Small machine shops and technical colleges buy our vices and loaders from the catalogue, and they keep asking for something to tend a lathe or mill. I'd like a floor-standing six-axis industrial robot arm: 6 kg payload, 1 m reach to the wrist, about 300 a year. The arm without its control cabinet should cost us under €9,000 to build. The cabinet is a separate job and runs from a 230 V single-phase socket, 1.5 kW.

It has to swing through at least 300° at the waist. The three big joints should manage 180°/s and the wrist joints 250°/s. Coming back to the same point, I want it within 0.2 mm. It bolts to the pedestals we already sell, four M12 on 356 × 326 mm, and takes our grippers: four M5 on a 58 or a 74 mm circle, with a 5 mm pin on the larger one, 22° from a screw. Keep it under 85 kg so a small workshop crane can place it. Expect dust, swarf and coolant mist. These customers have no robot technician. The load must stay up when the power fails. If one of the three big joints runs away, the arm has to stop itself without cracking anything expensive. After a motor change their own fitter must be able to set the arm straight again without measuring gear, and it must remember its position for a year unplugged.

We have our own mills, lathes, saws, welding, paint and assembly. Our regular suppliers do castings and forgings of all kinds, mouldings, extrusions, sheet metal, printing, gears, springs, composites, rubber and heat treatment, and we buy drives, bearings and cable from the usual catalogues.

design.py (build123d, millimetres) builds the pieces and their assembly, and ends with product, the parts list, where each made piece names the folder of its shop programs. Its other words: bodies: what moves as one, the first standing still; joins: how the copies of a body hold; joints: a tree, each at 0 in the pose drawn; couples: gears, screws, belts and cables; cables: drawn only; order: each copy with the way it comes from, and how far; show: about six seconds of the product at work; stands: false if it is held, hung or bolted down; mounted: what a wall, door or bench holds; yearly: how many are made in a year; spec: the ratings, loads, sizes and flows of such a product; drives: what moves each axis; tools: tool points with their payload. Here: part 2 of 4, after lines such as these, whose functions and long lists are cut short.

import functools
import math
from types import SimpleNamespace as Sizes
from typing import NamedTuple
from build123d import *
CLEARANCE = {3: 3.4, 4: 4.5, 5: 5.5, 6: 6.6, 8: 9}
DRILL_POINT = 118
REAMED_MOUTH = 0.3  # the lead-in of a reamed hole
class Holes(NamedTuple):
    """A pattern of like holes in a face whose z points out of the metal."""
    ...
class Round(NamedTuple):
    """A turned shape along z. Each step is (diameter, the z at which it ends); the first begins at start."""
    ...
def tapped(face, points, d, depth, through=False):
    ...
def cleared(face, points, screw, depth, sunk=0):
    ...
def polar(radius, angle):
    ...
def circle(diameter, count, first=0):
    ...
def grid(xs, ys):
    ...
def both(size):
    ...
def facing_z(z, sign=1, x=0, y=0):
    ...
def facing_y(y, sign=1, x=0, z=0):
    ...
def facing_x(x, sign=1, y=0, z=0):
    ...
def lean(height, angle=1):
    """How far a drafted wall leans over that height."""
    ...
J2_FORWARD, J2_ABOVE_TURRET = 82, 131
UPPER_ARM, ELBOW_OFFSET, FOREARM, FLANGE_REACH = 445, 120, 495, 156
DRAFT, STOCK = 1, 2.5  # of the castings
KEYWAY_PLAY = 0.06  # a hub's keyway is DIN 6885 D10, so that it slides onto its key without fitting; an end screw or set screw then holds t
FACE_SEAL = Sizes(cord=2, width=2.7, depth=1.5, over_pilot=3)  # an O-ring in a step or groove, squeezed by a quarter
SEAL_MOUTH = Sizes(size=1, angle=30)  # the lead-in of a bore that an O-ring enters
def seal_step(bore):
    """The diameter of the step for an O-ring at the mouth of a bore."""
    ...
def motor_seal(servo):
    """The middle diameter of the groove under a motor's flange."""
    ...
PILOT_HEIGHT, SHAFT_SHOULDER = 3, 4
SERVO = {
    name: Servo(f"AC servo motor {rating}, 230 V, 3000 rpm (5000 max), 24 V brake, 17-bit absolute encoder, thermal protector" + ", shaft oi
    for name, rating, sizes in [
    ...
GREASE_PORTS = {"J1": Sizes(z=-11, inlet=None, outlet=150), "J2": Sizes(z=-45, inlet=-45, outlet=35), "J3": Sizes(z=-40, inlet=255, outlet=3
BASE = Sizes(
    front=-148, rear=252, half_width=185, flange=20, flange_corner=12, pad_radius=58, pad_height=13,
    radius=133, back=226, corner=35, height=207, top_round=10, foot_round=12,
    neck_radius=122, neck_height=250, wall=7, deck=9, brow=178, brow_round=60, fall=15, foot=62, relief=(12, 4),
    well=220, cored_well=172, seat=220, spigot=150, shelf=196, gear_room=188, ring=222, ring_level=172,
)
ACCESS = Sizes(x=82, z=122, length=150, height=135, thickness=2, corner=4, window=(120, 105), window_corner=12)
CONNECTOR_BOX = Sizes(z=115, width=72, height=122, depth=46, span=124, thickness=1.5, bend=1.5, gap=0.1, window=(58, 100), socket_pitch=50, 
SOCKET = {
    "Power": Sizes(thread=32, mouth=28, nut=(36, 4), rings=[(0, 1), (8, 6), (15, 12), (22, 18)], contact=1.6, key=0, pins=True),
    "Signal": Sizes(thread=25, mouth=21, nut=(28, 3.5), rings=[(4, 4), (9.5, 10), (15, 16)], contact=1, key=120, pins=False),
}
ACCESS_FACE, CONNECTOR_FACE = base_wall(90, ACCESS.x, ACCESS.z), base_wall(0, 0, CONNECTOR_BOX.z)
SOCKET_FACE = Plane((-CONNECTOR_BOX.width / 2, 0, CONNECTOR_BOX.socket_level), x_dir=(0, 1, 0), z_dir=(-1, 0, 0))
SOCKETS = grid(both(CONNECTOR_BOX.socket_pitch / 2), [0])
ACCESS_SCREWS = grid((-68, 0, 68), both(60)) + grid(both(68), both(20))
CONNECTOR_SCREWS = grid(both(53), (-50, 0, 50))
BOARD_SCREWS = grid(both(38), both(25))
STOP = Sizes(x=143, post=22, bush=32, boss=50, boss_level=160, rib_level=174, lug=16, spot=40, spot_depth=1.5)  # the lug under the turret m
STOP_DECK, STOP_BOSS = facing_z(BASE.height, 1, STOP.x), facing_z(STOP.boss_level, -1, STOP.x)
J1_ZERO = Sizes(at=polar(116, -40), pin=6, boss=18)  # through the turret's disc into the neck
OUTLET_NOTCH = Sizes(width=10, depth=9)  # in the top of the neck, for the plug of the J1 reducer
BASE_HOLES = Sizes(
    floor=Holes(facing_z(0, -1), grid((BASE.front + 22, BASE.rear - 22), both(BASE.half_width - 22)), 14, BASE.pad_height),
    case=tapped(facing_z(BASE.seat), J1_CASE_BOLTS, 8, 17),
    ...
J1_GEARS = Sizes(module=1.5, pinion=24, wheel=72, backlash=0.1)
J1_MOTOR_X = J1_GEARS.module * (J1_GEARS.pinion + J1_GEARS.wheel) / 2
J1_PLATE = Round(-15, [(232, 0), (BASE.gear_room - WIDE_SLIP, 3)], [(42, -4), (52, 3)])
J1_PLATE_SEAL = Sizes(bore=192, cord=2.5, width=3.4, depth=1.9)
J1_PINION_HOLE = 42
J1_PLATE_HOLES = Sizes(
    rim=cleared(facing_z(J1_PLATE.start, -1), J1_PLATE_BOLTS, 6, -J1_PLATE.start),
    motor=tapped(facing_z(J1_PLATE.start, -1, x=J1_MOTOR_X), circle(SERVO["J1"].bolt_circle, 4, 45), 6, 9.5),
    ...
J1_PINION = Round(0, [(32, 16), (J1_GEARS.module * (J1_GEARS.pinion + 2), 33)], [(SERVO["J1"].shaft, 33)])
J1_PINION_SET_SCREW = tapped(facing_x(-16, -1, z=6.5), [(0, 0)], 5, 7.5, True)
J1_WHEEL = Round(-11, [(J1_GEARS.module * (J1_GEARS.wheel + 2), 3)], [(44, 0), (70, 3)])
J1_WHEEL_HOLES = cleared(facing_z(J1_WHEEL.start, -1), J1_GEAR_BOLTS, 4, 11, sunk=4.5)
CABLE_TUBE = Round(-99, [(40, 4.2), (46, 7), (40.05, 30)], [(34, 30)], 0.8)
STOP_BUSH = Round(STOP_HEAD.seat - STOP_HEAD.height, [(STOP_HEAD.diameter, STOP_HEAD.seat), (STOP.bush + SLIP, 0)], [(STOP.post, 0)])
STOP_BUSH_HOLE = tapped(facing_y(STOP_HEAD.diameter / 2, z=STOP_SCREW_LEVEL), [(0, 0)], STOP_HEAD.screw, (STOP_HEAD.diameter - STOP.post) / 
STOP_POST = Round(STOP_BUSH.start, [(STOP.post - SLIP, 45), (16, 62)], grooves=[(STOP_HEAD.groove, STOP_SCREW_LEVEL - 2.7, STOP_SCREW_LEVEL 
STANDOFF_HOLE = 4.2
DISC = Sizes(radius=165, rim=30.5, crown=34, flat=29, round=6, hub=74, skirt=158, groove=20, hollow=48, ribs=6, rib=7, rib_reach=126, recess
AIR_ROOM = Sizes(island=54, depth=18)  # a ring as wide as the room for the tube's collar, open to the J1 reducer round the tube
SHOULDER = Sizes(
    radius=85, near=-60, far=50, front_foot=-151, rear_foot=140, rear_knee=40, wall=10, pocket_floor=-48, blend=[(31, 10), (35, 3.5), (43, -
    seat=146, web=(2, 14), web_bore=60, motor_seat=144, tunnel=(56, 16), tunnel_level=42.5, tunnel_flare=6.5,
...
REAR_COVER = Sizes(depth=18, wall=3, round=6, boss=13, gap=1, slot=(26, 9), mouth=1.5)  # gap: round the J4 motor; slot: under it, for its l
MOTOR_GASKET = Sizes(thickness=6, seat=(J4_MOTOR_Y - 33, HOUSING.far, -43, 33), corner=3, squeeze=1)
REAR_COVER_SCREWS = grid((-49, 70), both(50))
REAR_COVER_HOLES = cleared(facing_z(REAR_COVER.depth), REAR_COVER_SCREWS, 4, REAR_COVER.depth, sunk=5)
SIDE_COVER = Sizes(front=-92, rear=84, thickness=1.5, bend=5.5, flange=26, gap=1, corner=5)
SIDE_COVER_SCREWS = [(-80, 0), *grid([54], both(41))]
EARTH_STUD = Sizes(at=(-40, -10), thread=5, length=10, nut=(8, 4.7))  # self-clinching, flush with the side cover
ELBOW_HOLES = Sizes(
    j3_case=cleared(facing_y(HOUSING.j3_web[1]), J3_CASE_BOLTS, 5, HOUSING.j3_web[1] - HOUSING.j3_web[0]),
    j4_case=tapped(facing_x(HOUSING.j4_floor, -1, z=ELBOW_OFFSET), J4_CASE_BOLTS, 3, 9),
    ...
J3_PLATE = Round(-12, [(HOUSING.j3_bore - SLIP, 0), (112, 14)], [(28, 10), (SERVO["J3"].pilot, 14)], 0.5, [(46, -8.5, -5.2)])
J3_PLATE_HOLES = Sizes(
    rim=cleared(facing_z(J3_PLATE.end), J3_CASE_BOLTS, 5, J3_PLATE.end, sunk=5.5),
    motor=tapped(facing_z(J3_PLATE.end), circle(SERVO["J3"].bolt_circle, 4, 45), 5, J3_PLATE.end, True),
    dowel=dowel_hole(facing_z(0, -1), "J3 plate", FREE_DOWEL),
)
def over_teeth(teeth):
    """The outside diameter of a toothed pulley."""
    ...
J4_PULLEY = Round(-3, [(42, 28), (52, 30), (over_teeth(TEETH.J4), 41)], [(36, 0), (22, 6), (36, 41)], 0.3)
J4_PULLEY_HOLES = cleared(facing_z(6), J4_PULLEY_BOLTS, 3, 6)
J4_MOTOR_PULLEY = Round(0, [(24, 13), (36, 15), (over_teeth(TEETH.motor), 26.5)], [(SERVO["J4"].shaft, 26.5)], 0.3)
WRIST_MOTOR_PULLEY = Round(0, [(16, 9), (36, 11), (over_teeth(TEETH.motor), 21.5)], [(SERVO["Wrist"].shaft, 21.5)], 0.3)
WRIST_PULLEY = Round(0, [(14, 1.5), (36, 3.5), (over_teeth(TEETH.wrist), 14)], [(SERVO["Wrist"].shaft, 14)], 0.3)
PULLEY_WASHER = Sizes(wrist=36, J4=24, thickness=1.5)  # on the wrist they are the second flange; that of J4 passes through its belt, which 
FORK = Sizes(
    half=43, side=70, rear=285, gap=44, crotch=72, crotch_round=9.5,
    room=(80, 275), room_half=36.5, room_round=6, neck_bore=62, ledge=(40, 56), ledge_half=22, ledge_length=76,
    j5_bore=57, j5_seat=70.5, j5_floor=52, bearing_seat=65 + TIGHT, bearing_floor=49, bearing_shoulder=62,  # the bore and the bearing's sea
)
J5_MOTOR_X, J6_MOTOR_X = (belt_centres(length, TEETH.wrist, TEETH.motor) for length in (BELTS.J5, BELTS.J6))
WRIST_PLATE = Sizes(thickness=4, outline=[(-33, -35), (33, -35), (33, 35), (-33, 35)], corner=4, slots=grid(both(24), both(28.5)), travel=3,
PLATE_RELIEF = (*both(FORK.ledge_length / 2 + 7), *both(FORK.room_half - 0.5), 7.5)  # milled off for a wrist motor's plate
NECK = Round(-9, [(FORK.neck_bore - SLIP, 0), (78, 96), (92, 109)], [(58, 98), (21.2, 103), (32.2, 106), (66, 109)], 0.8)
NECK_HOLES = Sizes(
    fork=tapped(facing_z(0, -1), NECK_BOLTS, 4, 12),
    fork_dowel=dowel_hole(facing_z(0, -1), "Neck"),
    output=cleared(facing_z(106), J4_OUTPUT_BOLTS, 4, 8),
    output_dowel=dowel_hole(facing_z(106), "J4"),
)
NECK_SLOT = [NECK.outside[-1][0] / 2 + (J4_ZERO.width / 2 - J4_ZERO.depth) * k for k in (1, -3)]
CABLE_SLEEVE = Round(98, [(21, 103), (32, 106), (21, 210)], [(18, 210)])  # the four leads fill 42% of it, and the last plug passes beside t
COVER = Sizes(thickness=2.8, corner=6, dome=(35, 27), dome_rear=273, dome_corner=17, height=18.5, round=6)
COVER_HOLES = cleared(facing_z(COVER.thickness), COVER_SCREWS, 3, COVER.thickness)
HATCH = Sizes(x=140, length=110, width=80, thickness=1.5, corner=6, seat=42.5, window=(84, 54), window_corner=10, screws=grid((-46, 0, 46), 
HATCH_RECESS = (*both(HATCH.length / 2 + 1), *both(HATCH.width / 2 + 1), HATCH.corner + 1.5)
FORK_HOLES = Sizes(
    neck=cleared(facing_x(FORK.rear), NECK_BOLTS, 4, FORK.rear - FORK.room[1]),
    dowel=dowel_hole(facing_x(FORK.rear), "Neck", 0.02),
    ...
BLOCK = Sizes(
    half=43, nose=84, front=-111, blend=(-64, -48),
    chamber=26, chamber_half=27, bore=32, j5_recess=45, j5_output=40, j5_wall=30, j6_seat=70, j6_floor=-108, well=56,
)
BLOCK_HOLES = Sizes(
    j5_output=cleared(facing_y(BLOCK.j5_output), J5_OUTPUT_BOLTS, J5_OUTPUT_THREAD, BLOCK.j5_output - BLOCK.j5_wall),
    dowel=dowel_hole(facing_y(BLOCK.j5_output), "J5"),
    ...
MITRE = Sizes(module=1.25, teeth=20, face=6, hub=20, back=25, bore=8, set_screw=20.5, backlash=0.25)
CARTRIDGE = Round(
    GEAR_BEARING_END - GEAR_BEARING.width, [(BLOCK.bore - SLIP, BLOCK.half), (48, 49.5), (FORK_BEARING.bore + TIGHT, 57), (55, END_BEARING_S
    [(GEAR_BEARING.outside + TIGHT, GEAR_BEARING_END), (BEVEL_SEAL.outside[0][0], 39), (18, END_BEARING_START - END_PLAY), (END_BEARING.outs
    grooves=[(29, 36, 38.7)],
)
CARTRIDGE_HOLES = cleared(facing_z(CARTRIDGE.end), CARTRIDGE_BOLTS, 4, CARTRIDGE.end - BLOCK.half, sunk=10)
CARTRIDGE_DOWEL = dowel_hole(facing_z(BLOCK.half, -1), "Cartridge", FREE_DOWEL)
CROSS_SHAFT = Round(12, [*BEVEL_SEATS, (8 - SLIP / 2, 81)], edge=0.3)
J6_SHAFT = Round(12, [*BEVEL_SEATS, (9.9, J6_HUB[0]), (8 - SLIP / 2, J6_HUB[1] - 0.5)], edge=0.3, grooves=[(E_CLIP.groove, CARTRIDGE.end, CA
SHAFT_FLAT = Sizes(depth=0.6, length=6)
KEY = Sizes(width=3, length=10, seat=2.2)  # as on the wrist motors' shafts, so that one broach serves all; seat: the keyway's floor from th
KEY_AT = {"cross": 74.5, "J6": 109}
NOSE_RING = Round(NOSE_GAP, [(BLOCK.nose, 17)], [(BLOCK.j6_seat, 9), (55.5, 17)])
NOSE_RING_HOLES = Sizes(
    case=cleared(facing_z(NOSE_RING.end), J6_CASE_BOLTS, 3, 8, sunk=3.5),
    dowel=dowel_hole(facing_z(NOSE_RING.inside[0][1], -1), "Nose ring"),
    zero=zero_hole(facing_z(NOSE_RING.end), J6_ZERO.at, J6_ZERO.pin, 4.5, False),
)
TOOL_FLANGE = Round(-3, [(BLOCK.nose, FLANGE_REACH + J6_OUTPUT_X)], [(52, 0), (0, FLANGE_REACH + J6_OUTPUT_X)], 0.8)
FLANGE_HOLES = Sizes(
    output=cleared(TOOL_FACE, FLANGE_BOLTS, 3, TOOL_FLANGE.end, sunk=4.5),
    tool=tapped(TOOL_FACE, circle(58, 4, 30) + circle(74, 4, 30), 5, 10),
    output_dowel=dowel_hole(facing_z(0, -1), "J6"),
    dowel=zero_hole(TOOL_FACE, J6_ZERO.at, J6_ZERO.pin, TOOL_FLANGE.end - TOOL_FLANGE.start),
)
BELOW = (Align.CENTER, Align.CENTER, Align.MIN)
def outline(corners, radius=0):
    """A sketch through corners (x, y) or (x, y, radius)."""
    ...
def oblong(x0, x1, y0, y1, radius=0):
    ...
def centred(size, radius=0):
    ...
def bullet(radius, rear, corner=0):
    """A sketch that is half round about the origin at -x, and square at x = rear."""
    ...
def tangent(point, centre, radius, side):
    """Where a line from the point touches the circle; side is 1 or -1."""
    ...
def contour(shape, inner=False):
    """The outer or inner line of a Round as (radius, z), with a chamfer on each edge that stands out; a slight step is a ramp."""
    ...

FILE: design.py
def turn(shape, mode=Mode.ADD):
    """Feature: revolves a Round and cuts its grooves."""
    revolve(Plane.XZ * outline(contour(shape) + contour(shape, True)[::-1]), Axis.Z, mode=mode)
    for d, z0, z1 in shape.grooves:
        revolve(Plane.XZ * oblong(d / 2, d / 2 + 5, z0, z1), Axis.Z, mode=Mode.SUBTRACT)


def sink(face, *steps, edge=0.5):
    """Feature: a stepped seat in a face; each step is (diameter, depth from the face). The mouth has a lead-in."""
    points, top = [(0, 20), (steps[0][0] / 2 + edge, 20), (steps[0][0] / 2 + edge, 0)] if edge else [(0, 20)], -edge if edge else 20
    for d, depth in steps:
        points += [(d / 2, top), (d / 2, -depth)]
        top = -depth
    points[0], points[1] = ((x, STOCK + 2) for x, _ in points[:2])
    section = face.location * (Plane.XZ * outline([*points, (0, top)]))
    revolve(section, Axis(face.origin, face.z_dir), mode=Mode.SUBTRACT)


def lead_in(face, diameter, size=0.5, angle=45):
    """Feature: a chamfer at the mouth of a bore; the angle is from its axis."""
    section = outline([(0, 0), (diameter / 2 + size, 0), (diameter / 2, -size / lean(1, angle)), (0, -size / lean(1, angle))])
    revolve(face.location * (Plane.XZ * section), Axis(face.origin, face.z_dir), mode=Mode.SUBTRACT)


def face_groove(face, diameter, seal):
    """Feature: a groove for an O-ring in a face."""
    section = oblong((diameter - seal.width) / 2, (diameter + seal.width) / 2, -seal.depth, 1)
    revolve(face.location * (Plane.XZ * section), Axis(face.origin, face.z_dir), mode=Mode.SUBTRACT)


def rod(face, diameter, length, taper=0, mode=Mode.ADD):
    """Feature: a round boss that rises from a plane."""
    extrude(face.location * Face(Wire.make_circle(diameter / 2)), length, taper=taper, mode=mode)


def hole_shape(holes):
    """What one hole takes out. A thread is plain at its major diameter; a blind hole ends in the drill's point."""
    wide, sunk = holes.counterbore or (holes.d, 0)
    points = [(0, 0.3), (wide / 2, 0.3)] + ([(wide / 2, -sunk), (holes.d / 2, -sunk)] if sunk else [])
    if holes.kind == "ream":
        points[1:] = [(wide / 2 + REAMED_MOUTH + 0.3, 0.3), (wide / 2, -REAMED_MOUTH)]
    if holes.through:
        points += [(holes.d / 2, -holes.depth - 0.3), (0, -holes.depth - 0.3)]
    else:
        points += [(holes.d / 2, -holes.depth)]
        if holes.kind != "drill":
            points += [(holes.core / 2, -holes.depth)]
        if holes.kind == "tap":
            points += [(holes.core / 2, -holes.drilled)]
        points += [(0, -holes.drilled - holes.core / 2 / math.tan(math.radians(DRILL_POINT / 2)))]
    return Solid.revolve(Face(Wire.make_polygon([(r, 0, z) for r, z in points])), 360, Axis.Z)


def drill(*patterns):
    """Feature: cuts patterns of holes."""
    tools = [(holes, hole_shape(holes)) for holes in patterns]
    add([tool.moved(holes.face.location * Pos(*point)) for holes, tool in tools for point in holes.points], mode=Mode.SUBTRACT)


def gauge_slot(face, inner, outer, depth):
    """Feature: a slot in a face, straight down from its origin; the radii are those of its round ends' centres."""
    with BuildSketch(face) as slot:
        with Locations((0, -(inner + outer) / 2)):
            SlotCenterToCenter(outer - inner, J4_ZERO.width, rotation=90)
    extrude(slot.sketch, -depth, mode=Mode.SUBTRACT)


def keyway(key, z0, z1):
    """Feature: a keyway toward +x."""
    extrude(Plane.XY.offset(z0) * oblong(0, key[1], *both((key[0] + KEYWAY_PLAY) / 2)), z1 - z0, mode=Mode.SUBTRACT)


def gear(module, teeth, backlash=0.0, grown=0.0):
    """The outline of an involute gear of 20 degrees, with a tooth on +x."""
    pitch = module * teeth / 2
    base, tip, root = pitch * math.cos(math.radians(20)), pitch + module + grown, pitch - 1.25 * module + grown

    def half_angle(r):
        roll = math.acos(min(base / r, 1))
        involute = math.tan(math.radians(20)) - math.radians(20) - math.tan(roll) + roll
        return math.degrees((math.pi * module / 2 - backlash) / 2 / pitch + involute)

    start = max(base, root)
    radii = [start, (2 * start + tip) / 3 if start > pitch - module else pitch, tip]
    with BuildSketch() as sketch:
        with BuildLine():
            edges = []
            for k in range(teeth):
                middle, step = 360 * k / teeth, 360 / teeth
                rising, falling = ([polar(r, middle + side * half_angle(r)) for r in radii] for side in (-1, 1))
                edges += [Edge.make_three_point_arc(*rising), Edge.make_line(rising[-1], falling[-1]), Edge.make_three_point_arc(*falling[::-1])]
                floor = [polar(r, middle + a) for r, a in ((start, half_angle(start)), (root, half_angle(start)), (root, step - half_angle(start)), (start, step - half_angle(start)))]
                edges += [Edge.make_line(a, b) for a, b in zip(floor, floor[1:]) if math.dist(a, b) > 1e-6]
            add(edges)
        make_face()
    return sketch.sketch


def cut_teeth(module, teeth, backlash, z0, z1):
    """Feature: the gaps of a gear."""
    with BuildSketch(Plane.XY.offset(z0)) as gaps:
        Circle(module * (teeth + 4) / 2)
        add(gear(module, teeth, backlash), mode=Mode.SUBTRACT)
    extrude(gaps.sketch, z1 - z0, mode=Mode.SUBTRACT)


def plain(shape, *patterns):
    """A turned piece with its holes."""
    with BuildPart() as piece:
        turn(shape)
        if patterns:
            drill(*patterns)
    return piece.part


def flat(sketch, thickness, points=(), hole=0):
    """A flat piece with round holes."""
    with BuildPart() as piece:
        extrude(sketch, thickness)
        if points:
            with Locations(*points):
                Hole(hole / 2)
    return piece.part


# ---------------------------------------------------------------- castings: the outside with its stock, the hollows, then the machined piece


def base_box(plan, floor, top, edge):
    """The base's drafted box or its inside; the top falls to the rear from a rounded brow."""
    b = BASE
    with BuildPart() as box:
        extrude(Plane.XY.offset(floor) * plan, top - floor, taper=DRAFT)
        split(bisect_by=Plane(Pos(b.brow, 0, top) * Rot(0, b.fall, 0)), keep=Keep.BOTTOM)
        fillet(box.edges().sort_by_distance((b.brow, 0, top))[0], b.brow_round)
        fillet([e for e in box.edges() if e.bounding_box().min.Z > floor + 1 and not (abs(e.center().X - b.brow) < b.brow_round / 4 and abs(e.center().Y) < 1)], edge)
    return box.part


def flange_reliefs():
    """What is milled from under the flange's edges, between the four feet."""
    b, (width, _) = BASE, BASE.relief
    along, across, out = (b.front + b.foot, b.rear - b.foot), both(b.half_width - b.foot), 2 * width
    sides = [(*along, side * (b.half_width - width), side * (b.half_width + out)) for side in (1, -1)]
    return [oblong(*box, 9.5) for box in (*sides, (b.front - out, b.front + width, *across), (b.rear - width, b.rear + out, *across))]


@functools.cache
def base_outside():
    b = BASE
    with BuildPart() as body:
        extrude(oblong(b.front, b.rear, *both(b.half_width), b.flange_corner), b.flange, taper=DRAFT)
        fillet(body.edges().group_by(Axis.Z)[-1], 2)
        add(base_box(bullet(b.radius, b.back, b.corner), b.flange, b.height, b.top_round))
        deck = body.faces().filter_by(Plane.XY).filter_by_position(Axis.Z, b.flange - 1, b.flange + 1)[0]
        fillet(deck.inner_wires()[0].edges(), b.foot_round)
        top = b.neck_height + STOCK
        neck = [(0, b.height - 8), (b.neck_radius + 6, b.height - 8), (b.neck_radius + 5.5, b.height - 1), (b.neck_radius + 1, b.height + 6, 12), (b.neck_radius, top), (0, top)]
        revolve(Plane.XZ * outline(neck), Axis.Z)
        for x, y in grid((b.front, b.rear), both(b.half_width)):
            rod(facing_z(b.pad_height, 1, x, y), 2 * (b.pad_radius - 7), 10, taper=-40, mode=Mode.SUBTRACT)
        extrude(oblong(b.front, b.rear, *both(b.half_width), b.flange_corner), -STOCK, taper=DRAFT)
    return body.part


@functools.cache
def base_hollow():
    b = BASE
    foot, roof = lean(b.flange + STOCK) - b.wall, b.height - b.deck
    with BuildPart() as room:
        add(base_box(bullet(b.radius + foot, b.back + foot, b.corner + foot), -STOCK, roof, 4))
        low, high = b.ring_level - STOCK, b.neck_height + STOCK
        revolve(Plane.XZ * outline([(0, low), (b.ring / 2, low, 2), (b.ring / 2 + 1, b.height), (0, b.height)]), Axis.Z, mode=Mode.SUBTRACT)
        rib = oblong(b.ring / 2 - STOP.boss / 2, STOP.x, *both(STOP.boss / 2 - 3), 4)
        extrude(Plane.XY.offset(STOP.rib_level) * rib, b.height - STOP.rib_level, mode=Mode.SUBTRACT)
        rod(STOP_BOSS, STOP.boss, STOP.boss_level - b.height, mode=Mode.SUBTRACT)
        rod(STOP_BOSS, STOP.bush - 2 * STOCK, STOP.boss_level - b.height)
        gear_room, spigot, well = (d / 2 - STOCK for d in (b.gear_room, b.spigot, b.cored_well))
        bore = [(0, low - 1), (gear_room, low - 1), (gear_room, b.shelf), (spigot, b.shelf), (spigot, b.seat + STOCK), (well, b.seat + STOCK, 2), (well, high), (0, high)]
        revolve(Plane.XZ * outline(bore), Axis.Z)
        extrude(ACCESS_FACE.offset(1) * centred(ACCESS.window, ACCESS.window_corner), -b.wall - 2)
        extrude(CONNECTOR_FACE.offset(1) * centred(CONNECTOR_BOX.window, ACCESS.window_corner), -b.wall - 2)
    return room.part


def make_base():
    b = BASE
    with BuildPart() as base:
        add(base_outside())
        add(base_hollow(), mode=Mode.SUBTRACT)
        split(bisect_by=Plane.XY)
        split(bisect_by=facing_z(b.neck_height), keep=Keep.BOTTOM)
        well = b.neck_height - b.seat
        sink(facing_z(b.neck_height), (b.well, well), (seal_step(b.spigot), well + FACE_SEAL.depth), (b.spigot, b.neck_height - b.shelf + 1))
        rod(facing_z(b.ring_level, -1), b.ring + 4, 2 * STOCK, mode=Mode.SUBTRACT)
        sink(facing_z(b.ring_level, -1), (b.gear_room, b.shelf - b.ring_level))
        lead_in(facing_z(b.seat - FACE_SEAL.depth), b.spigot)
        sink(STOP_BOSS, (STOP.spot, STOP.spot_depth), (STOP.bush, b.height - STOP.boss_level + 1), edge=0)
        lead_in(STOP_BOSS.offset(-STOP.spot_depth), STOP.bush)
        way_in = Rot(0, 0, GREASE_PORTS["J1"].outlet) * oblong(0, b.radius, *both(OUTLET_NOTCH.width / 2))
        extrude(facing_z(b.neck_height) * way_in, -OUTLET_NOTCH.depth, mode=Mode.SUBTRACT)
        for relief in flange_reliefs():
            extrude(relief, b.relief[1], mode=Mode.SUBTRACT)
        drill(*vars(BASE_HOLES).values())
    return base.part


def shoulder_outline():
    """The turret seen along J2: the boss, its front wall and its sloping back."""
    s, centre = SHOULDER, (-J2_FORWARD, J2_ABOVE_TURRET)
    waist, knee = (s.front_foot + 4, 56), (s.rear_foot, s.rear_knee)
    back, front = tangent(knee, centre, s.radius, 1), tangent(waist, centre, s.radius, -1)
    with BuildSketch() as sketch:
        with BuildLine():
            Polyline(front, waist, (s.front_foot, DISC.groove + 4), (s.rear_foot + 4, DISC.groove + 4), knee, back)
            ThreePointArc(back, (centre[0], centre[1] + s.radius), front)
        make_face()
        fillet([sketch.vertices().sort_by_distance((*p, 0))[0] for p in (waist, knee)], 14)
    return sketch.sketch


def shoulder_blend():
    """The cove between the shoulder and the disc; each row of its sizes is a height and how far it stands out there."""
    s = SHOULDER
    with BuildPart() as cove:
        sections = []
        for z, out in s.blend:
            front, rear = s.front_foot + 1 - out, s.rear_foot + 1 + out
            near, far = ([(front + lean(abs(y)), y, 6 + out), (rear - lean(abs(y)), y, 6 + out)] for y in (s.near + 1 - out, s.far - 1 + out))
            sections.append(Plane.XY.offset(z) * outline([(front, 0), *near, (rear, 0), *far[::-1]]))
        loft(sections)
        rod(facing_z(0), 2 * (DISC.radius - DISC.round / 2), s.rear_knee + 10, mode=Mode.INTERSECT)
    return cove.part


@functools.cache
def turret_outside():
    s, d = SHOULDER, DISC
    with BuildPart() as wall:
        extrude(facing_y(0, -1) * shoulder_outline(), -s.near, taper=DRAFT)
        extrude(facing_y(0, -1) * shoulder_outline(), -s.far, taper=DRAFT)
        fillet(wall.edges().group_by(Axis.Y)[0] + wall.edges().group_by(Axis.Y)[-1], 3)
    with BuildPart() as body:
        revolve(Plane.XZ * outline([(0, 0), (d.radius, 0), (d.radius, d.crown + 0.3, d.round), (0, d.crown + 0.3)]), Axis.Z)
        roof = [(-d.radius - 1, -1), (d.radius + 1, -1), (d.radius + 1, d.rim), (0, d.crown), (-d.radius - 1, d.rim)]
        extrude(Plane.YZ * outline(roof), d.radius + 1, both=True, mode=Mode.INTERSECT)
        add(wall.part)
        add(shoulder_blend())
        for corners in TURRET_LUGS.outlines:
            extrude(facing_y(TURRET_LUGS.far, -1) * outline(corners), TURRET_LUGS.far - TURRET_LUGS.near, taper=DRAFT)
        low = d.groove + 5
        loft([facing_y(y, -1) * outline([(x0, low), (x1, low), (x1 - 8, tunnel, 8), (-42, tunnel, 12), (-68, hub, 20), (x0 + 30, hub - 3, 30)]) for y, x0, x1, tunnel, hub in FOOT_ROWS])
        eye = outline([(-s.eye_radius - 8, s.radius - 8), (s.eye_radius + 8, s.radius - 8), (0, s.eye_height + 22, s.eye_radius)])
        extrude(facing_y(s.near + s.eye_thickness, -1, -J2_FORWARD, J2_ABOVE_TURRET) * eye, s.eye_thickness, taper=DRAFT)
        rod(facing_y(s.far - 4, 1, -J2_FORWARD, J2_ABOVE_TURRET), 2 * s.radius - 3, 4 + STOCK, taper=DRAFT)
        rod(facing_z(0, -1), 2 * d.hub, STOCK)
    return body.part


@functools.cache
def turret_hollows():
    """The groove under the disc, the pocket behind the boss with the cable tunnel and the way to the grease nipple, and the bore of J2."""
    s, d, centre = SHOULDER, DISC, (-J2_FORWARD, J2_ABOVE_TURRET)
    with BuildPart() as groove:
        revolve(Plane.XZ * outline([(d.hub, -STOCK), (d.skirt, -STOCK), (d.skirt - 1, d.groove, 4), (d.hub + 1, d.groove, 4)]), Axis.Z)
        rib = outline([(d.hub - 2, 2), (d.hub + 8, 2), (d.rib_reach, d.groove + 1), (d.hub - 2, d.groove + 1)])
        for k in range(d.ribs):
            extrude(Rot(0, 0, 360 * k / d.ribs) * (Plane.XZ * rib), d.rib / 2, both=True, mode=Mode.SUBTRACT)
        extrude(Plane.XY.offset(2) * oblong(-d.skirt - 2, -d.rib_reach - 4, *both(STOP.lug / 2), 3), d.groove, mode=Mode.SUBTRACT)
        rod(facing_z(2, 1, *J1_ZERO.at), J1_ZERO.boss, d.groove, mode=Mode.SUBTRACT)
        for side in (1, -1):
            extrude(Plane.XY.offset(d.groove - 1) * oblong(-d.rib_reach - 10, -d.hub + 2, side * (d.rib / 2 + 6), side * 42, 8), d.hollow - d.groove, taper=3)
    with BuildSketch() as pocket:
        heel = (s.rear_foot - 9, d.crown)
        add(outline([(centre[0], d.crown), (*heel, 8), tangent(heel, centre, s.radius - s.wall, 1), centre]))
        with Locations(centre):
            Circle(s.radius - 2, mode=Mode.SUBTRACT)
        add(oblong(centre[0] - 1, -48, 0, centre[1]), mode=Mode.SUBTRACT)
        fillet(pocket.vertices().group_by(Axis.X)[0] + pocket.vertices().group_by(Axis.Y)[-1], 5)
    with BuildPart() as room:
        mouth = s.far + s.blend[0][1]
        extrude(facing_y(mouth, -1) * pocket.sketch, mouth - s.pocket_floor)
        extrude(oblong(TURRET_LUGS.heel, d.radius, s.near, TURRET_LUGS.far, 5), J2_ABOVE_TURRET, mode=Mode.SUBTRACT)
        extrude(facing_y(s.near - 1, -1, z=s.tunnel_level) * centred(s.tunnel, 6), s.near - 1 - FOOT_ROWS[-1][0])
        loft([facing_y(y, -1, z=s.tunnel_level + more / 2) * centred((s.tunnel[0], s.tunnel[1] + more), 6) for y, more in ((s.pocket_floor + 1, s.tunnel_flare), (s.near - 1, 0))])
        rod(J2_INLET.face, J2_INLET.d, -J2_INLET.depth - STOCK)
    with BuildPart() as bore:
        seat, web, motor = (size / 2 - STOCK for size in (s.seat, s.web_bore, s.motor_seat))
        steps = [(0, s.near), (seat, s.near), (seat, s.web[0] - STOCK), (web, s.web[0] - STOCK), (web, s.web[1] + STOCK), (motor, s.web[1] + STOCK), (motor, s.far + STOCK), (0, s.far + STOCK)]
        revolve(Pos(centre[0], 0, centre[1]) * outline(steps), Axis((centre[0], 0, centre[1]), (0, 1, 0)))
    return groove.part, room.part, bore.part


def box_flat():
    """What is milled off the disc for the cable box, seen along J2."""
    return oblong(*both(TURRET_BOX.half + TURRET_BOX.ear + 11), DISC.flat, DISC.flat + 24, 9.5)


def make_turret():
    s, d, box = SHOULDER, DISC, TURRET_BOX
    with BuildPart() as turret:
        add(turret_outside())
        add(list(turret_hollows()), mode=Mode.SUBTRACT)
        split(bisect_by=Plane.XY)
        sink(facing_z(0, -1), (d.recess, d.recess_depth), (d.collar, d.collar_depth), (d.tube, d.crown + 1))
        lead_in(facing_z(d.collar_depth, -1), d.tube)
        revolve(Plane.XZ * oblong(AIR_ROOM.island / 2, d.collar / 2, d.recess_depth, AIR_ROOM.depth), Axis.Z, mode=Mode.SUBTRACT)
        seat = s.web[0] - s.near
        sink(facing_y(s.near, -1, -J2_FORWARD, J2_ABOVE_TURRET), (s.seat, seat), (seal_step(s.web_bore), seat + FACE_SEAL.depth), (s.web_bore, s.web[1] - s.near + STOCK))
        rod(facing_y(s.far, 1, -J2_FORWARD, J2_ABOVE_TURRET), 2 * s.radius + 2, 2 * STOCK, mode=Mode.SUBTRACT)
        sink(facing_y(s.far, 1, -J2_FORWARD, J2_ABOVE_TURRET), (s.motor_seat, s.far - s.web[1]))
        lead_in(facing_y(s.web[1], 1, -J2_FORWARD, J2_ABOVE_TURRET), s.web_bore, **vars(SEAL_MOUTH))
        extrude(facing_y(box.back, -1) * box_flat(), d.radius, mode=Mode.SUBTRACT)
        drill(*vars(TURRET_HOLES).values())
    return turret.part


def beam_section(x, half, ridge, scoop):
    """The upper arm's section: a flat open side, two bevelled ridges and a scoop between them."""
    b = BEAM
    side = [(half + lean(1, 2), -1), (half - lean(ridge - b.bevel, 2), ridge - b.bevel, 12), (half - b.bevel, ridge, 7), (half - b.bevel - b.ridge, ridge, 6), (half / 5, scoop, 14)]
    plane = Plane((x, b.face, 0), x_dir=(0, 0, 1), z_dir=(1, 0, 0))
    return plane * outline(side + [(-c[0], *c[1:]) for c in side[::-1]])


@functools.cache
def arm_outside():
    b = BEAM
    with BuildPart() as body:
        loft([beam_section(UPPER_ARM * k / (len(BEAM_ROWS) - 1), *row) for k, row in enumerate(BEAM_ROWS)])
        split(bisect_by=facing_y(b.face, -1))
        for hub in HUBS:
            top, pad = b.face - b.hub_height, b.hub_face + STOCK
            section = outline([(0, pad), (hub.radius - 0.5, pad), (hub.radius, b.hub_face), (hub.radius, b.face + 0.5), (hub.radius - lean(b.hub_height, 2), top, b.hub_round), (0, top)])
            revolve(Pos(hub.x, 0, 0) * section, Axis((hub.x, 0, 0), (0, 1, 0)))
    return body.part


def half_beam(x):
    """The beam's half width at x."""
    k, t = divmod(x / UPPER_ARM * (len(BEAM_ROWS) - 1), 1)
    return BEAM_ROWS[int(k)][0] * (1 - t) + BEAM_ROWS[int(k) + 1][0] * t


@functools.cache
def arm_pockets():
    """Two rows of pockets leave a spine and slanted cross ribs on the motor side, and bosses for the stops and the zeroing pins."""
    b = BEAM
    with BuildPart() as pockets:
        for a, z in zip(RIBS, RIBS[1:]):
            first, last = a == RIBS[0], z == RIBS[-1]
            x0, x1 = a + b.rib / 2, z - b.rib / 2
            for side in (1, -1):
                inner = [(x0 + 10 * first, side * b.rib / 2), (x1 - 4 * last, side * b.rib / 2)]
                outer = [(x1 + (8 if last else -RIB_SLANT), side * (half_beam(x1) - b.wall)), (x0 - RIB_SLANT, side * (half_beam(x0) - b.wall))]
                extrude(facing_y(b.face + 1, -1) * outline(inner + outer, 6), b.pocket + 1, taper=2)
        fillet(pockets.edges().group_by(Axis.Y)[0], 4)
        for group in (*END_STOPS.values(), ARM_ZERO):
            for x, z in group.points:
                rod(facing_y(b.face + 1, -1, x, z), group.boss, b.pocket + 2, taper=-2, mode=Mode.SUBTRACT)
        for x, z in END_STOPS["J2"].points:
            extrude(facing_y(b.face + 1, -1, x) * oblong(*both(b.rib / 2), 0, z), b.pocket + 2, taper=-2, mode=Mode.SUBTRACT)
        extrude(facing_y(b.face + 1, -1) * notch(b.wall), b.pocket + 2, taper=-2, mode=Mode.SUBTRACT)
        extrude(facing_z(-half_beam(RIM_RELIEF.start)) * rim_relief(), 2 * b.wall, both=True)
    return pockets.part


def rim_relief():
    """The dip in the rim of the upper arm's lower flank, seen from below."""
    r, top, floor = RIM_RELIEF, BEAM.face + 1, BEAM.face - RIM_RELIEF.depth
    run = lean(top - floor, r.ramp)
    return outline([(r.start - run, top), (r.start, floor, r.round), (r.end, floor, r.round), (r.end + run, top)])


def notch(grown=0):
    """The notch in the upper arm's flank, seen along J2."""
    n = NOTCH
    return oblong(n.start - 2 * grown, n.end + grown, n.floor - grown, n.floor + 30, n.corner + grown)


def make_upper_arm():
    b = BEAM
    with BuildPart() as arm:
        add(arm_outside())
        add(arm_pockets(), mode=Mode.SUBTRACT)
        split(bisect_by=facing_y(b.hub_face), keep=Keep.BOTTOM)
        for hub in HUBS:
            sink(facing_y(b.hub_face, 1, hub.x), (hub.output, b.hub_face - b.output))
            with BuildSketch(facing_y(b.ring_seat, -1, hub.x)):
                Circle(hub.ring / 2 + 1)
                Circle(hub.centre / 2, mode=Mode.SUBTRACT)
            extrude(amount=30, mode=Mode.SUBTRACT)
            rod(facing_y(b.centre_face, -1, hub.x), hub.centre + 2, 25, mode=Mode.SUBTRACT)
        extrude(facing_y(b.clamp_seat, -1, b.clamp_x) * centred((b.clamp_width, 140)), 15, mode=Mode.SUBTRACT)
        extrude(facing_y(b.hub_face, -1) * notch(), NOTCH.depth, mode=Mode.SUBTRACT)
        for stop in END_STOPS.values():
            for x, z in stop.points:
                sink(facing_y(b.face, 1, x, z), stop.foot)
        drill(*vars(ARM_HOLES).values())
    return arm.part


def housing_section(grown=0.0):
    """The elbow's box seen along J4, about the J4 line."""
    h = HOUSING
    near, far = h.half - lean(-h.near) + grown, h.half - lean(h.far) + grown
    upper = [(h.far + grown, far, h.round + grown), (0, h.half + grown), (h.near - grown, near, h.round + grown)]
    return outline(upper + [(c[0], -c[1], *c[2:]) for c in upper[::-1]])


@functools.cache
def elbow_outside():
    h = HOUSING
    front, rear, floor = h.front - STOCK - lean(h.far), h.rear + STOCK + lean(h.far), ELBOW_OFFSET - h.half
    chin, lugs = (front, h.chin), ELBOW_LUGS
    with BuildSketch() as lobe:
        with BuildLine():
            touch = tangent((lugs.throat, h.chin), (0, 0), h.lobe, 1)
            Polyline((h.lobe, 0), (h.lobe, floor + 20), (front, floor + 20), chin, (lugs.throat, h.chin), touch)
            ThreePointArc(touch, (0, -h.lobe), (h.lobe, 0))
        make_face()
        fillet(lobe.vertices().sort_by_distance((lugs.throat, h.chin, 0))[0], 8)
    with BuildSketch() as gusset:
        add(oblong(-1, h.gusset, floor - h.gusset, floor + 3))
        with Locations((h.gusset, floor - h.gusset + 1)):
            Circle(h.gusset - 0.5, mode=Mode.SUBTRACT)
        add(oblong(-2, h.gusset, 0, h.chin + 2), mode=Mode.SUBTRACT)
    with BuildPart() as body:
        extrude(facing_x(front, z=ELBOW_OFFSET) * housing_section(), rear - front)
        extrude(facing_y(0, -1) * lobe.sketch, -h.near, taper=DRAFT)
        root = [(0, 0), (0, 2 * h.chin), (front - 1, 2 * h.chin)]
        extrude(facing_y(0, -1) * outline([*root, (front - 1, h.chin), tangent(chin, (0, 0), h.lobe - 1, 1)]), -lugs.far, taper=DRAFT)
        extrude(facing_y(0, -1) * oblong(front - 1, 0, lugs.front_level, 2 * h.chin), -lugs.near, taper=DRAFT)
        extrude(facing_x(front) * gusset.sketch, h.front + h.gusset_thickness - front)
        z = J3_ZERO
        lug = outline([(-2 * z.lug, 3 - h.lobe + 2), (2 * z.lug, 3 - h.lobe + 2), (0, -z.at - 1.7 * z.lug, z.lug)])
        extrude(facing_y(h.near + z.thickness, -1) * lug, z.thickness, taper=DRAFT)
        extrude(facing_y(0) * (Rot(0, 0, -90) * bullet(h.lobe, floor + h.wall)), h.rim, taper=DRAFT)
        rod(facing_y(h.rim, -1), h.j3_boss - 3, h.rim - h.j3_web[1] - STOCK, taper=2 * DRAFT, mode=Mode.SUBTRACT)
        plan = [(front + lean(-h.near), h.near), (rear - lean(-h.near), h.near), (rear, 0), (rear - lean(h.far), h.far), (front + lean(h.far), h.far), (front, 0)]
        extrude(outline(plan), 2 * ELBOW_OFFSET, both=True, mode=Mode.INTERSECT)
        extrude(facing_y(lugs.far, -1) * outline(lugs.rear), lugs.far - lugs.near, taper=DRAFT)
    return body.part

@functools.cache
def elbow_hollows():
    """The room in the box with its openings, and the bore of J3."""
    h = HOUSING
    inner, rear = h.half - h.wall - 1, h.rear + 2 * STOCK
    with BuildPart() as room:
        extrude(facing_x(h.room_front, z=ELBOW_OFFSET) * oblong(h.near + h.wall, h.room_far, *both(inner), h.room_round), rear - h.room_front)
        fillet(room.edges().group_by(Axis.X)[0], 4)
        for side, start in zip((1, -1), h.ledge_from):
            ledge = oblong(start, h.far, side * h.slot, side * h.half, 4)
            extrude(facing_x(h.ledge[0], z=ELBOW_OFFSET) * ledge, h.ledge[1] + STOCK - h.ledge[0], mode=Mode.SUBTRACT)
        extrude(facing_y(h.room_far - 10, z=ELBOW_OFFSET) * outline([(h.room_front + 6, -h.slot + 1, 8), (rear, -h.slot + 1), (rear, h.slot - 1), (h.room_front + 6, h.slot - 1, 8)]), h.far - h.room_far + 10)
        extrude(facing_y(h.near, 1, h.port_x, ELBOW_OFFSET) * centred(h.port, 10), h.wall + 1)
        rod(facing_x(h.room_front + 1, -1, z=ELBOW_OFFSET), h.j4_bore - 2 * STOCK, h.room_front - h.front + 2 * STOCK + 1)
        rod(facing_x(h.j4_floor - STOCK, -1, z=ELBOW_OFFSET), h.j4_seat - 2 * STOCK, h.j4_floor - h.front + STOCK)
    with BuildPart() as bore:
        rod(facing_y(h.near), h.j3_seat - 2 * STOCK, h.j3_web[0] - STOCK - h.near)
        rod(facing_y(h.near), h.j3_bore - 2 * STOCK, h.j3_web[1] + STOCK - h.near)
    return room.part, bore.part


def make_elbow_housing():
    h = HOUSING
    with BuildPart() as housing:
        add(elbow_outside())
        add(list(elbow_hollows()), mode=Mode.SUBTRACT)
        split(bisect_by=facing_x(h.front))
        extrude(facing_x(h.rear, z=ELBOW_OFFSET) * housing_section(2), 2 * STOCK, mode=Mode.SUBTRACT)
        seat = h.j3_web[0] - h.near
        sink(facing_y(h.near, -1), (h.j3_seat, seat), (seal_step(h.j3_bore), seat + FACE_SEAL.depth), (h.j3_bore, h.j3_web[1] - h.near + STOCK))
        rod(facing_y(h.j3_web[1]), h.j3_boss, h.rim, mode=Mode.SUBTRACT)
        lead_in(facing_y(h.j3_web[1]), h.j3_bore, **vars(SEAL_MOUTH))
        gauge_slot(facing_x(h.front, -1, z=ELBOW_OFFSET), *J4_ZERO.reach, J4_ZERO.depth)
        sink(facing_x(h.front, -1, z=ELBOW_OFFSET), (h.j4_seat, h.j4_floor - h.front), (h.j4_bore, h.room_front - h.front + 1))
        extrude(facing_x(h.ledge[1], z=ELBOW_OFFSET) * oblong(*LEDGE_RELIEF), 2 * STOCK, mode=Mode.SUBTRACT)
        drill(*vars(ELBOW_HOLES).values())
    return housing.part


@functools.cache
def forearm_outside():
    f = FORK
    with BuildPart() as body:
        extrude(facing_y(0, -1) * bullet(f.half + lean(f.side), f.rear + STOCK + lean(f.side), 3), f.side + STOCK, both=True, taper=DRAFT)
    return body.part


def fork_gap(stock=0.0):
    f = FORK
    return outline([(-2 * f.half, stock - f.gap), (f.crotch - stock, stock - f.gap, f.crotch_round), (f.crotch - stock, f.gap - stock, f.crotch_round), (-2 * f.half, f.gap - stock)])


@functools.cache
def forearm_hollows():
    """The room for the two motors with its openings, and the gap of the fork with the bores of J5."""
    f = FORK
    with BuildPart() as room:
        extrude(facing_y(0, -1) * oblong(f.room[0], f.room[1] - 1.5, *both(f.room_half), f.room_round), f.side + STOCK, both=True)
        for x, side in ((J5_MOTOR_X, 1), (J6_MOTOR_X, -1)):
            for up in (1, -1):
                ledge = oblong(*both(f.ledge_length / 2), up * f.ledge_half, up * f.half, 4)
                extrude(facing_y(side * f.ledge[0], side, x) * ledge, f.ledge[1] + STOCK - f.ledge[0], mode=Mode.SUBTRACT)
        extrude(facing_z(0, 1, HATCH.x) * centred(HATCH.window, HATCH.window_corner), f.half + STOCK, both=True)
        rod(facing_x(f.room[1] - 5), f.neck_bore - 2 * STOCK, f.rear - f.room[1] + 10)
    with BuildPart() as gap:
        extrude(fork_gap(1.5), f.half + STOCK, both=True)
        rod(facing_y(0), f.j5_bore - 2 * STOCK, f.side + STOCK)
        rod(facing_y(0, -1), f.bearing_shoulder - 2 * STOCK, f.side + STOCK)
    return room.part, gap.part


def screw_room():
    """What is milled out of the room's rear end, where the neck's screws bear."""
    return oblong(FORK.room[1] - 25, FORK.room[1], *both(FORK.room_half), 7.2)


def make_forearm():
    f = FORK
    with BuildPart() as forearm:
        add(forearm_outside())
        add(list(forearm_hollows()), mode=Mode.SUBTRACT)
        extrude(oblong(-2 * f.half, f.rear, *both(f.side)), 2 * f.half, both=True, mode=Mode.INTERSECT)
        extrude(fork_gap(), 2 * f.half, both=True, mode=Mode.SUBTRACT)
        extrude(facing_y(0, -1) * screw_room(), f.side, both=True, mode=Mode.SUBTRACT)
        sink(facing_x(f.rear), (f.neck_bore, f.rear - f.room[1] + 2))
        sink(facing_y(f.side), (f.j5_seat, f.side - f.j5_floor), (f.j5_bore, f.side - f.gap + 1))
        lead_in(facing_y(f.j5_floor), f.j5_bore)
        sink(facing_y(-f.side, -1), (f.bearing_seat, f.side - f.bearing_floor), (f.bearing_shoulder, f.side - f.gap + 1))
        for x, side in ((J5_MOTOR_X, 1), (J6_MOTOR_X, -1)):
            extrude(facing_y(side * f.ledge[1], side, x) * oblong(*PLATE_RELIEF), 2 * STOCK, mode=Mode.SUBTRACT)
            extrude(facing_z(side * HATCH.seat, side, HATCH.x) * oblong(*HATCH_RECESS), 5, mode=Mode.SUBTRACT)
        drill(*vars(FORK_HOLES).values())
    return forearm.part


@functools.cache
def wrist_outside():
    b = BLOCK
    with BuildPart() as body:
        extrude(Rot(0, 180, 0) * (facing_y(0, -1) * bullet(b.half + lean(b.half), -b.blend[0])), b.half + STOCK, both=True, taper=DRAFT)
        far = 2 * b.half
        cone = outline([(b.blend[0] + 1, 0), (far, 0), (far, far), (b.blend[1] + 20, far), (b.blend[1], 1.5 * b.half), (b.blend[0] + 1, b.nose / 2 - 1)])
        revolve(cone, Axis.X, mode=Mode.INTERSECT)
        rod(facing_x(b.blend[1], -1), b.nose, b.blend[1] - b.front + 2 * STOCK)
        end = b.front - STOCK
        extrude(outline([(end - lean(b.half, 1.5), 0), (end + lean(b.half, 1.5), far), (far, far), (far, -far), (end + lean(b.half, 1.5), -far)]), far, both=True, mode=Mode.INTERSECT)
    return body.part


@functools.cache
def wrist_hollow():
    b = BLOCK
    with BuildPart() as room:
        rod(facing_y(-b.chamber_half), 2 * b.chamber, 2 * b.chamber_half)
        fillet(room.edges().filter_by(GeomType.CIRCLE), 5)
        rod(facing_y(0, -1), b.bore - 2 * STOCK, b.half + STOCK)
        rod(facing_x(0, -1), b.bore - 2 * STOCK, b.half + STOCK + 1)
        rod(facing_x(-b.half - STOCK, -1), b.well - 2 * STOCK, -b.front - b.half + STOCK)
    return room.part


def make_wrist_body():
    b = BLOCK
    with BuildPart() as wrist:
        add(wrist_outside())
        add(wrist_hollow(), mode=Mode.SUBTRACT)
        extrude(oblong(b.front, 2 * b.half, *both(b.half)), 2 * b.half, both=True, mode=Mode.INTERSECT)
        sink(facing_y(b.half), (b.j5_recess, b.half - b.j5_output))
        sink(facing_y(-b.half, -1), (b.bore, b.half - b.chamber_half + 2), edge=0)
        rod(facing_y(b.j5_wall, -1), b.bore, 5, mode=Mode.SUBTRACT)
        sink(facing_x(b.front, -1), (b.j6_seat, b.j6_floor - b.front), (b.well, -b.front - b.half), (b.bore, -b.front - b.chamber + 8))
        for mouth in (facing_y(-b.half, -1), facing_x(-b.half, -1)):
            lead_in(mouth, b.bore, **vars(SEAL_MOUTH))
        drill(*vars(BLOCK_HOLES).values())
    return wrist.part


# ---------------------------------------------------------------- turned pieces


def make_j1_motor_plate():
    seal, mouth = J1_PLATE_SEAL, facing_z(J1_PLATE.start, -1, J1_MOTOR_X)
    with BuildPart() as plate:
        turn(J1_PLATE)
        face_groove(facing_z(0), seal.bore + seal.cord, seal)
        sink(mouth, (SERVO["J1"].pilot, SHAFT_SHOULDER), (J1_PINION_HOLE, J1_PLATE.end - J1_PLATE.start + 1))
        face_groove(mouth, motor_seal(SERVO["J1"]), FACE_SEAL)
        drill(*vars(J1_PLATE_HOLES).values())
    return plate.part


def make_j1_pinion():
    with BuildPart() as pinion:
        turn(J1_PINION)
        cut_teeth(J1_GEARS.module, J1_GEARS.pinion, J1_GEARS.backlash, J1_PINION.outside[0][1], J1_PINION.end)
        keyway(SERVO["J1"].key, J1_PINION.start, J1_PINION.end)
        drill(J1_PINION_SET_SCREW)
    return pinion.part


def make_j1_centre_gear():
    with BuildPart() as wheel:
        turn(J1_WHEEL)
        cut_teeth(J1_GEARS.module, J1_GEARS.wheel, J1_GEARS.backlash, J1_WHEEL.start, J1_WHEEL.end)
        drill(J1_WHEEL_HOLES)
    return wheel.part


def input_shaft(axis):
    """Keyed on the motor's shaft and splined into the reducer."""
    shape = INPUT_SHAFT[axis]
    with BuildPart() as shaft:
        turn(shape)
        cut_teeth(SPLINE_MODULE[axis], SPLINE_TEETH, SPLINE_PLAY, shape.outside[1][1], shape.end)
        drill(keyway_relief(axis))
        keyway(SERVO[axis].key, shape.start, keyway_relief(axis).face.origin.Z)
    return shaft.part


def make_j2_input_shaft():
    return input_shaft("J2")


def make_j3_input_shaft():
    return input_shaft("J3")


def make_cable_tube():
    return plain(CABLE_TUBE)


def make_stop_post():
    return plain(STOP_POST)


def make_stop_bush():
    return plain(STOP_BUSH, STOP_BUSH_HOLE)


def end_pin_shape(stop):
    """Foot, waist and tip; z = 0 is the arm's face."""
    return Round(-stop.foot[1], [(stop.foot[0] + stop.tight, 0), (stop.waist, stop.proud - stop.tip[1]), (stop.tip[0], stop.proud)])


def puller_thread(stop):
    return tapped(facing_z(stop.proud), [(0, 0)], stop.thread, stop.tip[1] - 1)


def end_pin(stop):
    with BuildPart() as pin:
        turn(end_pin_shape(stop))
        fillet(pin.edges().filter_by(GeomType.CIRCLE).sort_by_distance((stop.waist / 2, 0, 0))[0], END_PIN.root)
        drill(puller_thread(stop))
    return pin.part


def make_j2_stop_pin():
    return end_pin(END_STOPS["J2"])


def make_j3_stop_pin():
    return end_pin(END_STOPS["J3"])


def make_cable_guard():
    return plain(CABLE_GUARD, GUARD_HOLES)


def sealed_plate(shape, holes, servo):
    """A turned motor plate with a groove under the motor's flange."""
    with BuildPart() as plate:
        turn(shape)
        face_groove(facing_z(shape.end), motor_seal(servo), FACE_SEAL)
        drill(*vars(holes).values())
    return plate.part


def make_j2_motor_plate():
    return sealed_plate(J2_PLATE, J2_PLATE_HOLES, SERVO["J2"])


def make_j3_motor_plate():
    return sealed_plate(J3_PLATE, J3_PLATE_HOLES, SERVO["J3"])


def make_shoulder_ring():
    return plain(SHOULDER_RING, SHOULDER_RING_HOLES)


def make_elbow_ring():
    return plain(ELBOW_RING, ELBOW_RING_HOLES)


def pulley_groove(teeth):
    """An HTD 5M groove on +x: the centres of its round floor and of its tip radius at +y, where that leaves the rim, and where it meets the floor."""
    rim, floor, tip = over_teeth(teeth) / 2, BELTS.groove / 2, BELTS.tip
    centre, reach = rim - BELTS.groove_depth + floor, rim - tip
    angle = math.degrees(math.acos((centre**2 + reach**2 - (floor + tip) ** 2) / (2 * centre * reach)))
    middle, corner = Vector(centre, 0), Vector(*polar(reach, angle))
    return Sizes(middle=middle, corner=corner, rim=Vector(*polar(rim, angle)), flank=middle + (corner - middle) * floor / (floor + tip))


def pulley(shape, teeth, key=None, holes=None):
    """An HTD 5M pulley with one flange."""
    flange, g = shape.outside[-2][1], pulley_groove(teeth)
    with BuildSketch() as gap:
        with BuildLine():
            Polyline((g.middle.X - BELTS.groove / 2, 0), (1.1 * g.rim.X, 0), 1.1 * g.rim, g.rim)
            RadiusArc(g.rim, g.flank, BELTS.tip)
            RadiusArc(g.flank, (g.middle.X - BELTS.groove / 2, 0), -BELTS.groove / 2)
        make_face()
        mirror(about=Plane.XZ)
    groove = gap.sketch
    with BuildPart() as wheel:
        turn(shape)
        with BuildSketch(Plane.XY.offset(flange)):
            with PolarLocations(0, teeth, start_angle=180 / teeth):
                add(groove)
        extrude(amount=shape.end - flange, mode=Mode.SUBTRACT)
        if key:
            keyway(key, shape.start, shape.end)
        if holes:
            drill(holes)
    return wheel.part


def make_j4_pulley():
    return pulley(J4_PULLEY, TEETH.J4, holes=J4_PULLEY_HOLES)


def make_j4_motor_pulley():
    return pulley(J4_MOTOR_PULLEY, TEETH.motor, SERVO["J4"].key)


def make_wrist_motor_pulley():
    return pulley(WRIST_MOTOR_PULLEY, TEETH.motor, SERVO["Wrist"].key)


def make_wrist_pulley():
    return pulley(WRIST_PULLEY, TEETH.wrist, SERVO["Wrist"].key)


def make_neck():
    with BuildPart() as neck:
        turn(NECK)
        gauge_slot(facing_z(NECK.end), *NECK_SLOT, NECK.end - NECK.outside[1][1])
        drill(*vars(NECK_HOLES).values())
    return neck.part


def make_cable_sleeve():
    return plain(CABLE_SLEEVE)


def make_bevel_cartridge():
    return plain(CARTRIDGE, CARTRIDGE_HOLES, CARTRIDGE_DOWEL)


def shaft_end_hole(shape):
    return tapped(facing_z(shape.end), [(0, 0)], 3, 8)


def bevel_shaft(shape, key_at):
    """A flat for the gear's set screw at one end, a keyway and a thread at the other."""
    with BuildPart() as shaft:
        turn(shape)
        extrude(facing_x(MITRE.bore / 2 - SHAFT_FLAT.depth, z=MITRE.set_screw) * centred((12, SHAFT_FLAT.length)), 2, mode=Mode.SUBTRACT)
        with BuildSketch(facing_x(KEY.seat, z=key_at)):
            SlotOverall(KEY.length, KEY.width, rotation=90)
        extrude(amount=4, mode=Mode.SUBTRACT)
        drill(shaft_end_hole(shape))
    return shaft.part


def make_cross_shaft():
    return bevel_shaft(CROSS_SHAFT, KEY_AT["cross"])


def make_j6_shaft():
    return bevel_shaft(J6_SHAFT, KEY_AT["J6"])


def make_nose_ring():
    return plain(NOSE_RING, *vars(NOSE_RING_HOLES).values())


def make_tool_flange():
    return plain(TOOL_FLANGE, *vars(FLANGE_HOLES).values())


# ---------------------------------------------------------------- sheet, covers and boxes


def make_access_plate():
    """It carries the battery board, so that the cell comes out with it."""
    a = ACCESS
    with BuildPart() as plate:
        extrude(centred((a.length, a.height), a.corner), a.thickness)
        drill(cleared(facing_z(a.thickness), ACCESS_SCREWS, 4, a.thickness), Holes(facing_z(a.thickness), BOARD_SCREWS, STANDOFF_HOLE, a.thickness))
    return plate.part


def make_connector_box():
    """A hat section; two sockets look to the conduit side."""
    c = CONNECTOR_BOX
    t, inner, outer, x = c.thickness, c.bend, c.bend + c.thickness, c.width / 2
    with BuildPart() as box:
        top = [(c.span / 2, t), (x, t, inner), (x, c.depth, outer)]
        under = [(x - t, c.depth - t, inner), (x - t, 0, outer), (c.span / 2, 0)]
        mirrored = lambda points: [(-p[0], *p[1:]) for p in points[::-1]]
        extrude(Plane.XZ * outline(top + mirrored(top) + mirrored(under) + under), c.height / 2, both=True)
        drill(cleared(facing_z(t), CONNECTOR_SCREWS, 4, t), *(Holes(SOCKET_FACE, [at], socket.thread + c.socket_play, t) for at, socket in zip(SOCKETS, SOCKET.values())))
    return box.part


def connector_box_end(screws=()):
    """It stands flush in an end of the hat section and is TIG-welded all round."""
    c = CONNECTOR_BOX
    x, top = c.width / 2 - c.thickness - c.gap, c.depth - c.thickness - c.gap
    return flat(outline([(-x, 0), (x, 0), (x, top, c.bend), (-x, top, c.bend)]), c.thickness, screws, CLEARANCE[5])


def make_connector_box_end():
    return connector_box_end()


def make_connector_box_top():
    """One screw bonds the box to the earth pin, and the other takes the signal screens."""
    return connector_box_end(CONNECTOR_BOX.earths)


def make_j2_motor_cover():
    """A channel over the motor, open below, with an end flap and two feet; z = 0 lies on the motor plate."""
    c = MOTOR_COVER
    t, inner, outer, half = c.thickness, c.bend, c.bend + c.thickness, c.half
    clear = half - inner - c.gap
    with BuildPart() as cover:
        skin = [(half + t, -c.drop), (half + t, half + t, outer), (-half - t, half + t, outer), (-half - t, -c.drop)]
        lining = [(-half, -c.drop), (-half, half, inner), (half, half, inner), (half, -c.drop)]
        extrude(Plane.XY.offset(outer + c.gap) * outline(skin + lining), c.length - 2 * (outer + c.gap))
        for side in (1, -1):
            wall = [(half, c.length), (half, 0, outer), (c.foot, 0), (c.foot, t), (half + t, t, inner), (half + t, c.length)]
            extrude(Plane.XZ.offset(-clear) * outline([(side * p[0], *p[1:]) for p in wall]), clear + c.drop)
        flap = [(half + t, 2 * outer), (half + t, c.length, outer), (-half, c.length), (-half, c.length - t), (half, c.length - t, inner), (half, 2 * outer)]
        extrude(Plane.YZ * outline(flap), clear, both=True)
        drill(cleared(facing_z(t), c.screws, 4, t))
    return cover.part


def make_side_cover():
    """A channel over the open side of the elbow; z = 0 is the face that lies on the housing."""
    s = SIDE_COVER
    t, y = s.thickness, HOUSING.half + s.gap
    with BuildPart() as cover:
        skin = [(y + t, -s.flange), (y + t, t, s.bend + t), (-y - t, t, s.bend + t), (-y - t, -s.flange)]
        lining = [(-y, -s.flange), (-y, 0, s.bend), (y, 0, s.bend), (y, -s.flange)]
        extrude(Plane.YZ.offset(s.front) * outline(skin + lining), s.rear - s.front)
        fillet(cover.edges().filter_by(Axis.Y).group_by(Axis.Z)[0], s.corner)
        drill(cleared(facing_z(t), SIDE_COVER_SCREWS, 4, t), Holes(facing_z(t), [EARTH_STUD.at], EARTH_STUD.thread, t))
    return cover.part


def make_hatch():
    return flat(centred((HATCH.length, HATCH.width), HATCH.corner), HATCH.thickness, HATCH.screws, CLEARANCE[3])


def motor_plate_outline(plate, servo):
    """A sliding motor plate as the laser cuts it; its slots and the notch for the eccentric key set the belt's tension."""
    with BuildSketch() as sketch:
        add(outline(plate.outline, plate.corner))
        Circle(servo.pilot / 2 + 0.2, mode=Mode.SUBTRACT)
        with Locations(*plate.slots):
            SlotCenterToCenter(2 * plate.travel, CLEARANCE[plate.screw], mode=Mode.SUBTRACT)
        (x, y), key = plate.key, TENSION_KEY
        add(oblong(x - key.notch / 2, x + key.notch / 2, y - key.floor, y + 20, 1), mode=Mode.SUBTRACT)
    return sketch.sketch


def motor_plate_holes(plate, servo):
    return tapped(facing_z(plate.thickness), circle(servo.bolt_circle, 4, 45), servo.screw, plate.thickness, True)


def motor_plate(plate, servo):
    with BuildPart() as piece:
        extrude(motor_plate_outline(plate, servo), plate.thickness)
        drill(motor_plate_holes(plate, servo))
    return piece.part


def make_j4_motor_plate():
    return motor_plate(J4_PLATE, SERVO["J4"])


def make_wrist_motor_plate():
    return motor_plate(WRIST_PLATE, SERVO["Wrist"])


def pulley_washer(diameter, screw):
    return flat(Face(Wire.make_circle(diameter / 2)), PULLEY_WASHER.thickness, [(0, 0)], CLEARANCE[screw])


def make_j4_pulley_washer():
    return pulley_washer(PULLEY_WASHER.J4, SERVO["J4"].end_screw)


def make_wrist_pulley_washer():
    return pulley_washer(PULLEY_WASHER.wrist, SERVO["Wrist"].end_screw)


def make_gland_plate():
    with BuildPart() as plate:
        extrude(centred(GLAND_PLATE.size, GLAND_PLATE.corner), GLAND_PLATE.thickness)
        drill(*vars(GLAND_PLATE_HOLES).values())
    return plate.part


def cover_dome(inset):
    """The raised middle of a forearm cover, that far inside its skin."""
    c = COVER
    with BuildPart() as dome:
        slope = (c.dome[0] - c.dome[1]) / c.height
        levels = [(z, slope * z + inset * math.hypot(1, slope)) for z in (0, c.height - inset)]
        loft([Plane.XY.offset(z) * bullet(c.dome[0] - less, c.dome_rear - less, c.dome_corner - less) for z, less in levels])
        fillet(dome.edges().group_by(Axis.Z)[-1], c.round - inset)
    return dome.part


def make_forearm_cover():
    c = COVER
    with BuildPart() as cover:
        extrude(bullet(FORK.half, FORK.rear, c.corner), c.thickness)
        add(cover_dome(0))
        add(cover_dome(c.thickness), mode=Mode.SUBTRACT)
        drill(COVER_HOLES)
    return cover.part


def make_turret_cable_box():
    """A wedge over the mouth of the turret's cable tunnel; the gland plate closes its slope, and its back falls away under the arm."""
    b, floor = TURRET_BOX, DISC.flat
    with BuildPart() as box:
        section = outline([(b.back, floor), (b.front, floor), (b.front, b.toe), (b.ridge, b.top), (b.back, b.eave)])
        extrude(Plane.YZ * section, b.half, both=True)
        extrude(Plane.XY.offset(floor) * oblong(*both(b.half + b.ear), b.ear_front, b.back - 3, 4), b.ear_thickness)
        room = outline([(b.back, floor), (b.front + b.wall, floor), (b.front + b.wall, b.toe - 2), (b.ridge - 1, b.top - b.wall - 1), (b.back - b.wall, b.eave - 2), (b.back - b.wall, b.mouth), (b.back, b.mouth)])
        extrude(Plane.YZ * room, b.half - b.end_wall, both=True, mode=Mode.SUBTRACT)
        extrude(GLAND_SLOPE * centred((2 * (b.half - b.end_wall), 36), 4), -10, mode=Mode.SUBTRACT)
        drill(cleared(facing_z(floor + b.ear_thickness), TURRET_BOX_SCREWS, 5, b.ear_thickness), TURRET_BOX_HOLES)
    return box.part


def make_elbow_cable_box():
    """A wedge over the elbow's port, which turns the conduits to the rear."""
    b, wall = ELBOW_BOX, HOUSING.near
    with BuildPart() as box:
        extrude(facing_y(wall, -1) * oblong(b.front, b.rear, *both(b.half), 5), b.foot)
        extrude(outline([(b.toe, wall - 1), (b.toe, wall - b.foot), (*b.apex, 3), b.heel, (b.heel[0], wall - 1)]), b.body, both=True)
        down, inward = (Vector(*b.heel) - Vector(*b.apex)).normalized() * b.wall, -ELBOW_GLAND_FACE.z_dir * b.face_wall
        apex, heel = Vector(*b.apex) + inward + down, Vector(*b.heel) + inward - down
        room = [(b.toe + b.wall + 2, wall), (b.toe + b.wall + 2, wall - b.foot), (apex.X, apex.Y), (heel.X, heel.Y), (heel.X, wall)]
        extrude(outline(room), b.body - b.wall, both=True, mode=Mode.SUBTRACT)
        drill(cleared(facing_y(wall - b.foot, -1), ELBOW_BOX_SCREWS, 4, b.foot), ELBOW_BOX_HOLES)
    return box.part


def make_rear_cover():
    """Closes the back of the elbow round the J4 motor and leaves the cables room to turn."""
    r = REAR_COVER
    with BuildPart() as cover:
        extrude(housing_section(), r.depth)
        fillet(cover.edges().group_by(Axis.Z)[-1], r.round)
        with BuildPart(mode=Mode.SUBTRACT) as room:
            extrude(housing_section(-r.wall), r.depth - r.wall)
            fillet(room.edges().group_by(Axis.Z)[-1], r.round - r.wall)
            with Locations(*REAR_COVER_SCREWS):
                Cylinder(r.boss / 2, r.depth, align=BELOW, mode=Mode.SUBTRACT)
        g, lining = MOTOR_GASKET, Plane.XY.offset(r.depth - r.wall)
        seat = lambda grown, far: oblong(g.seat[0] - grown, far, g.seat[2] - grown, g.seat[3] + grown, g.corner + grown)
        extrude(lining * seat(r.wall, HOUSING.far - 1), -g.thickness - r.mouth)
        extrude(lining * seat(0, HOUSING.far + 10), r.wall - r.depth, mode=Mode.SUBTRACT)
        loft([lining.offset(-g.thickness - grown) * seat(grown, HOUSING.far - r.wall) for grown in (0, r.mouth)], mode=Mode.SUBTRACT)
        half = SERVO["J4"].square / 2 + r.gap
        extrude(oblong(J4_MOTOR_Y - half, HOUSING.far + 10, *both(half), 3), r.depth, mode=Mode.SUBTRACT)
        extrude(Pos(J4_MOTOR_Y, -half) * centred((r.slot[0], 2 * r.slot[1]), 3), r.depth, mode=Mode.SUBTRACT)
        drill(REAR_COVER_HOLES)
    return cover.part


def j4_lead_place(k):
    """Where the power or encoder lead of J4 passes the gasket: y and z from the J4 line."""
    middle, _ = servo_plug(SERVO["J4"], not k)
    return J4_MOTOR_Y - middle.Y, -middle.X
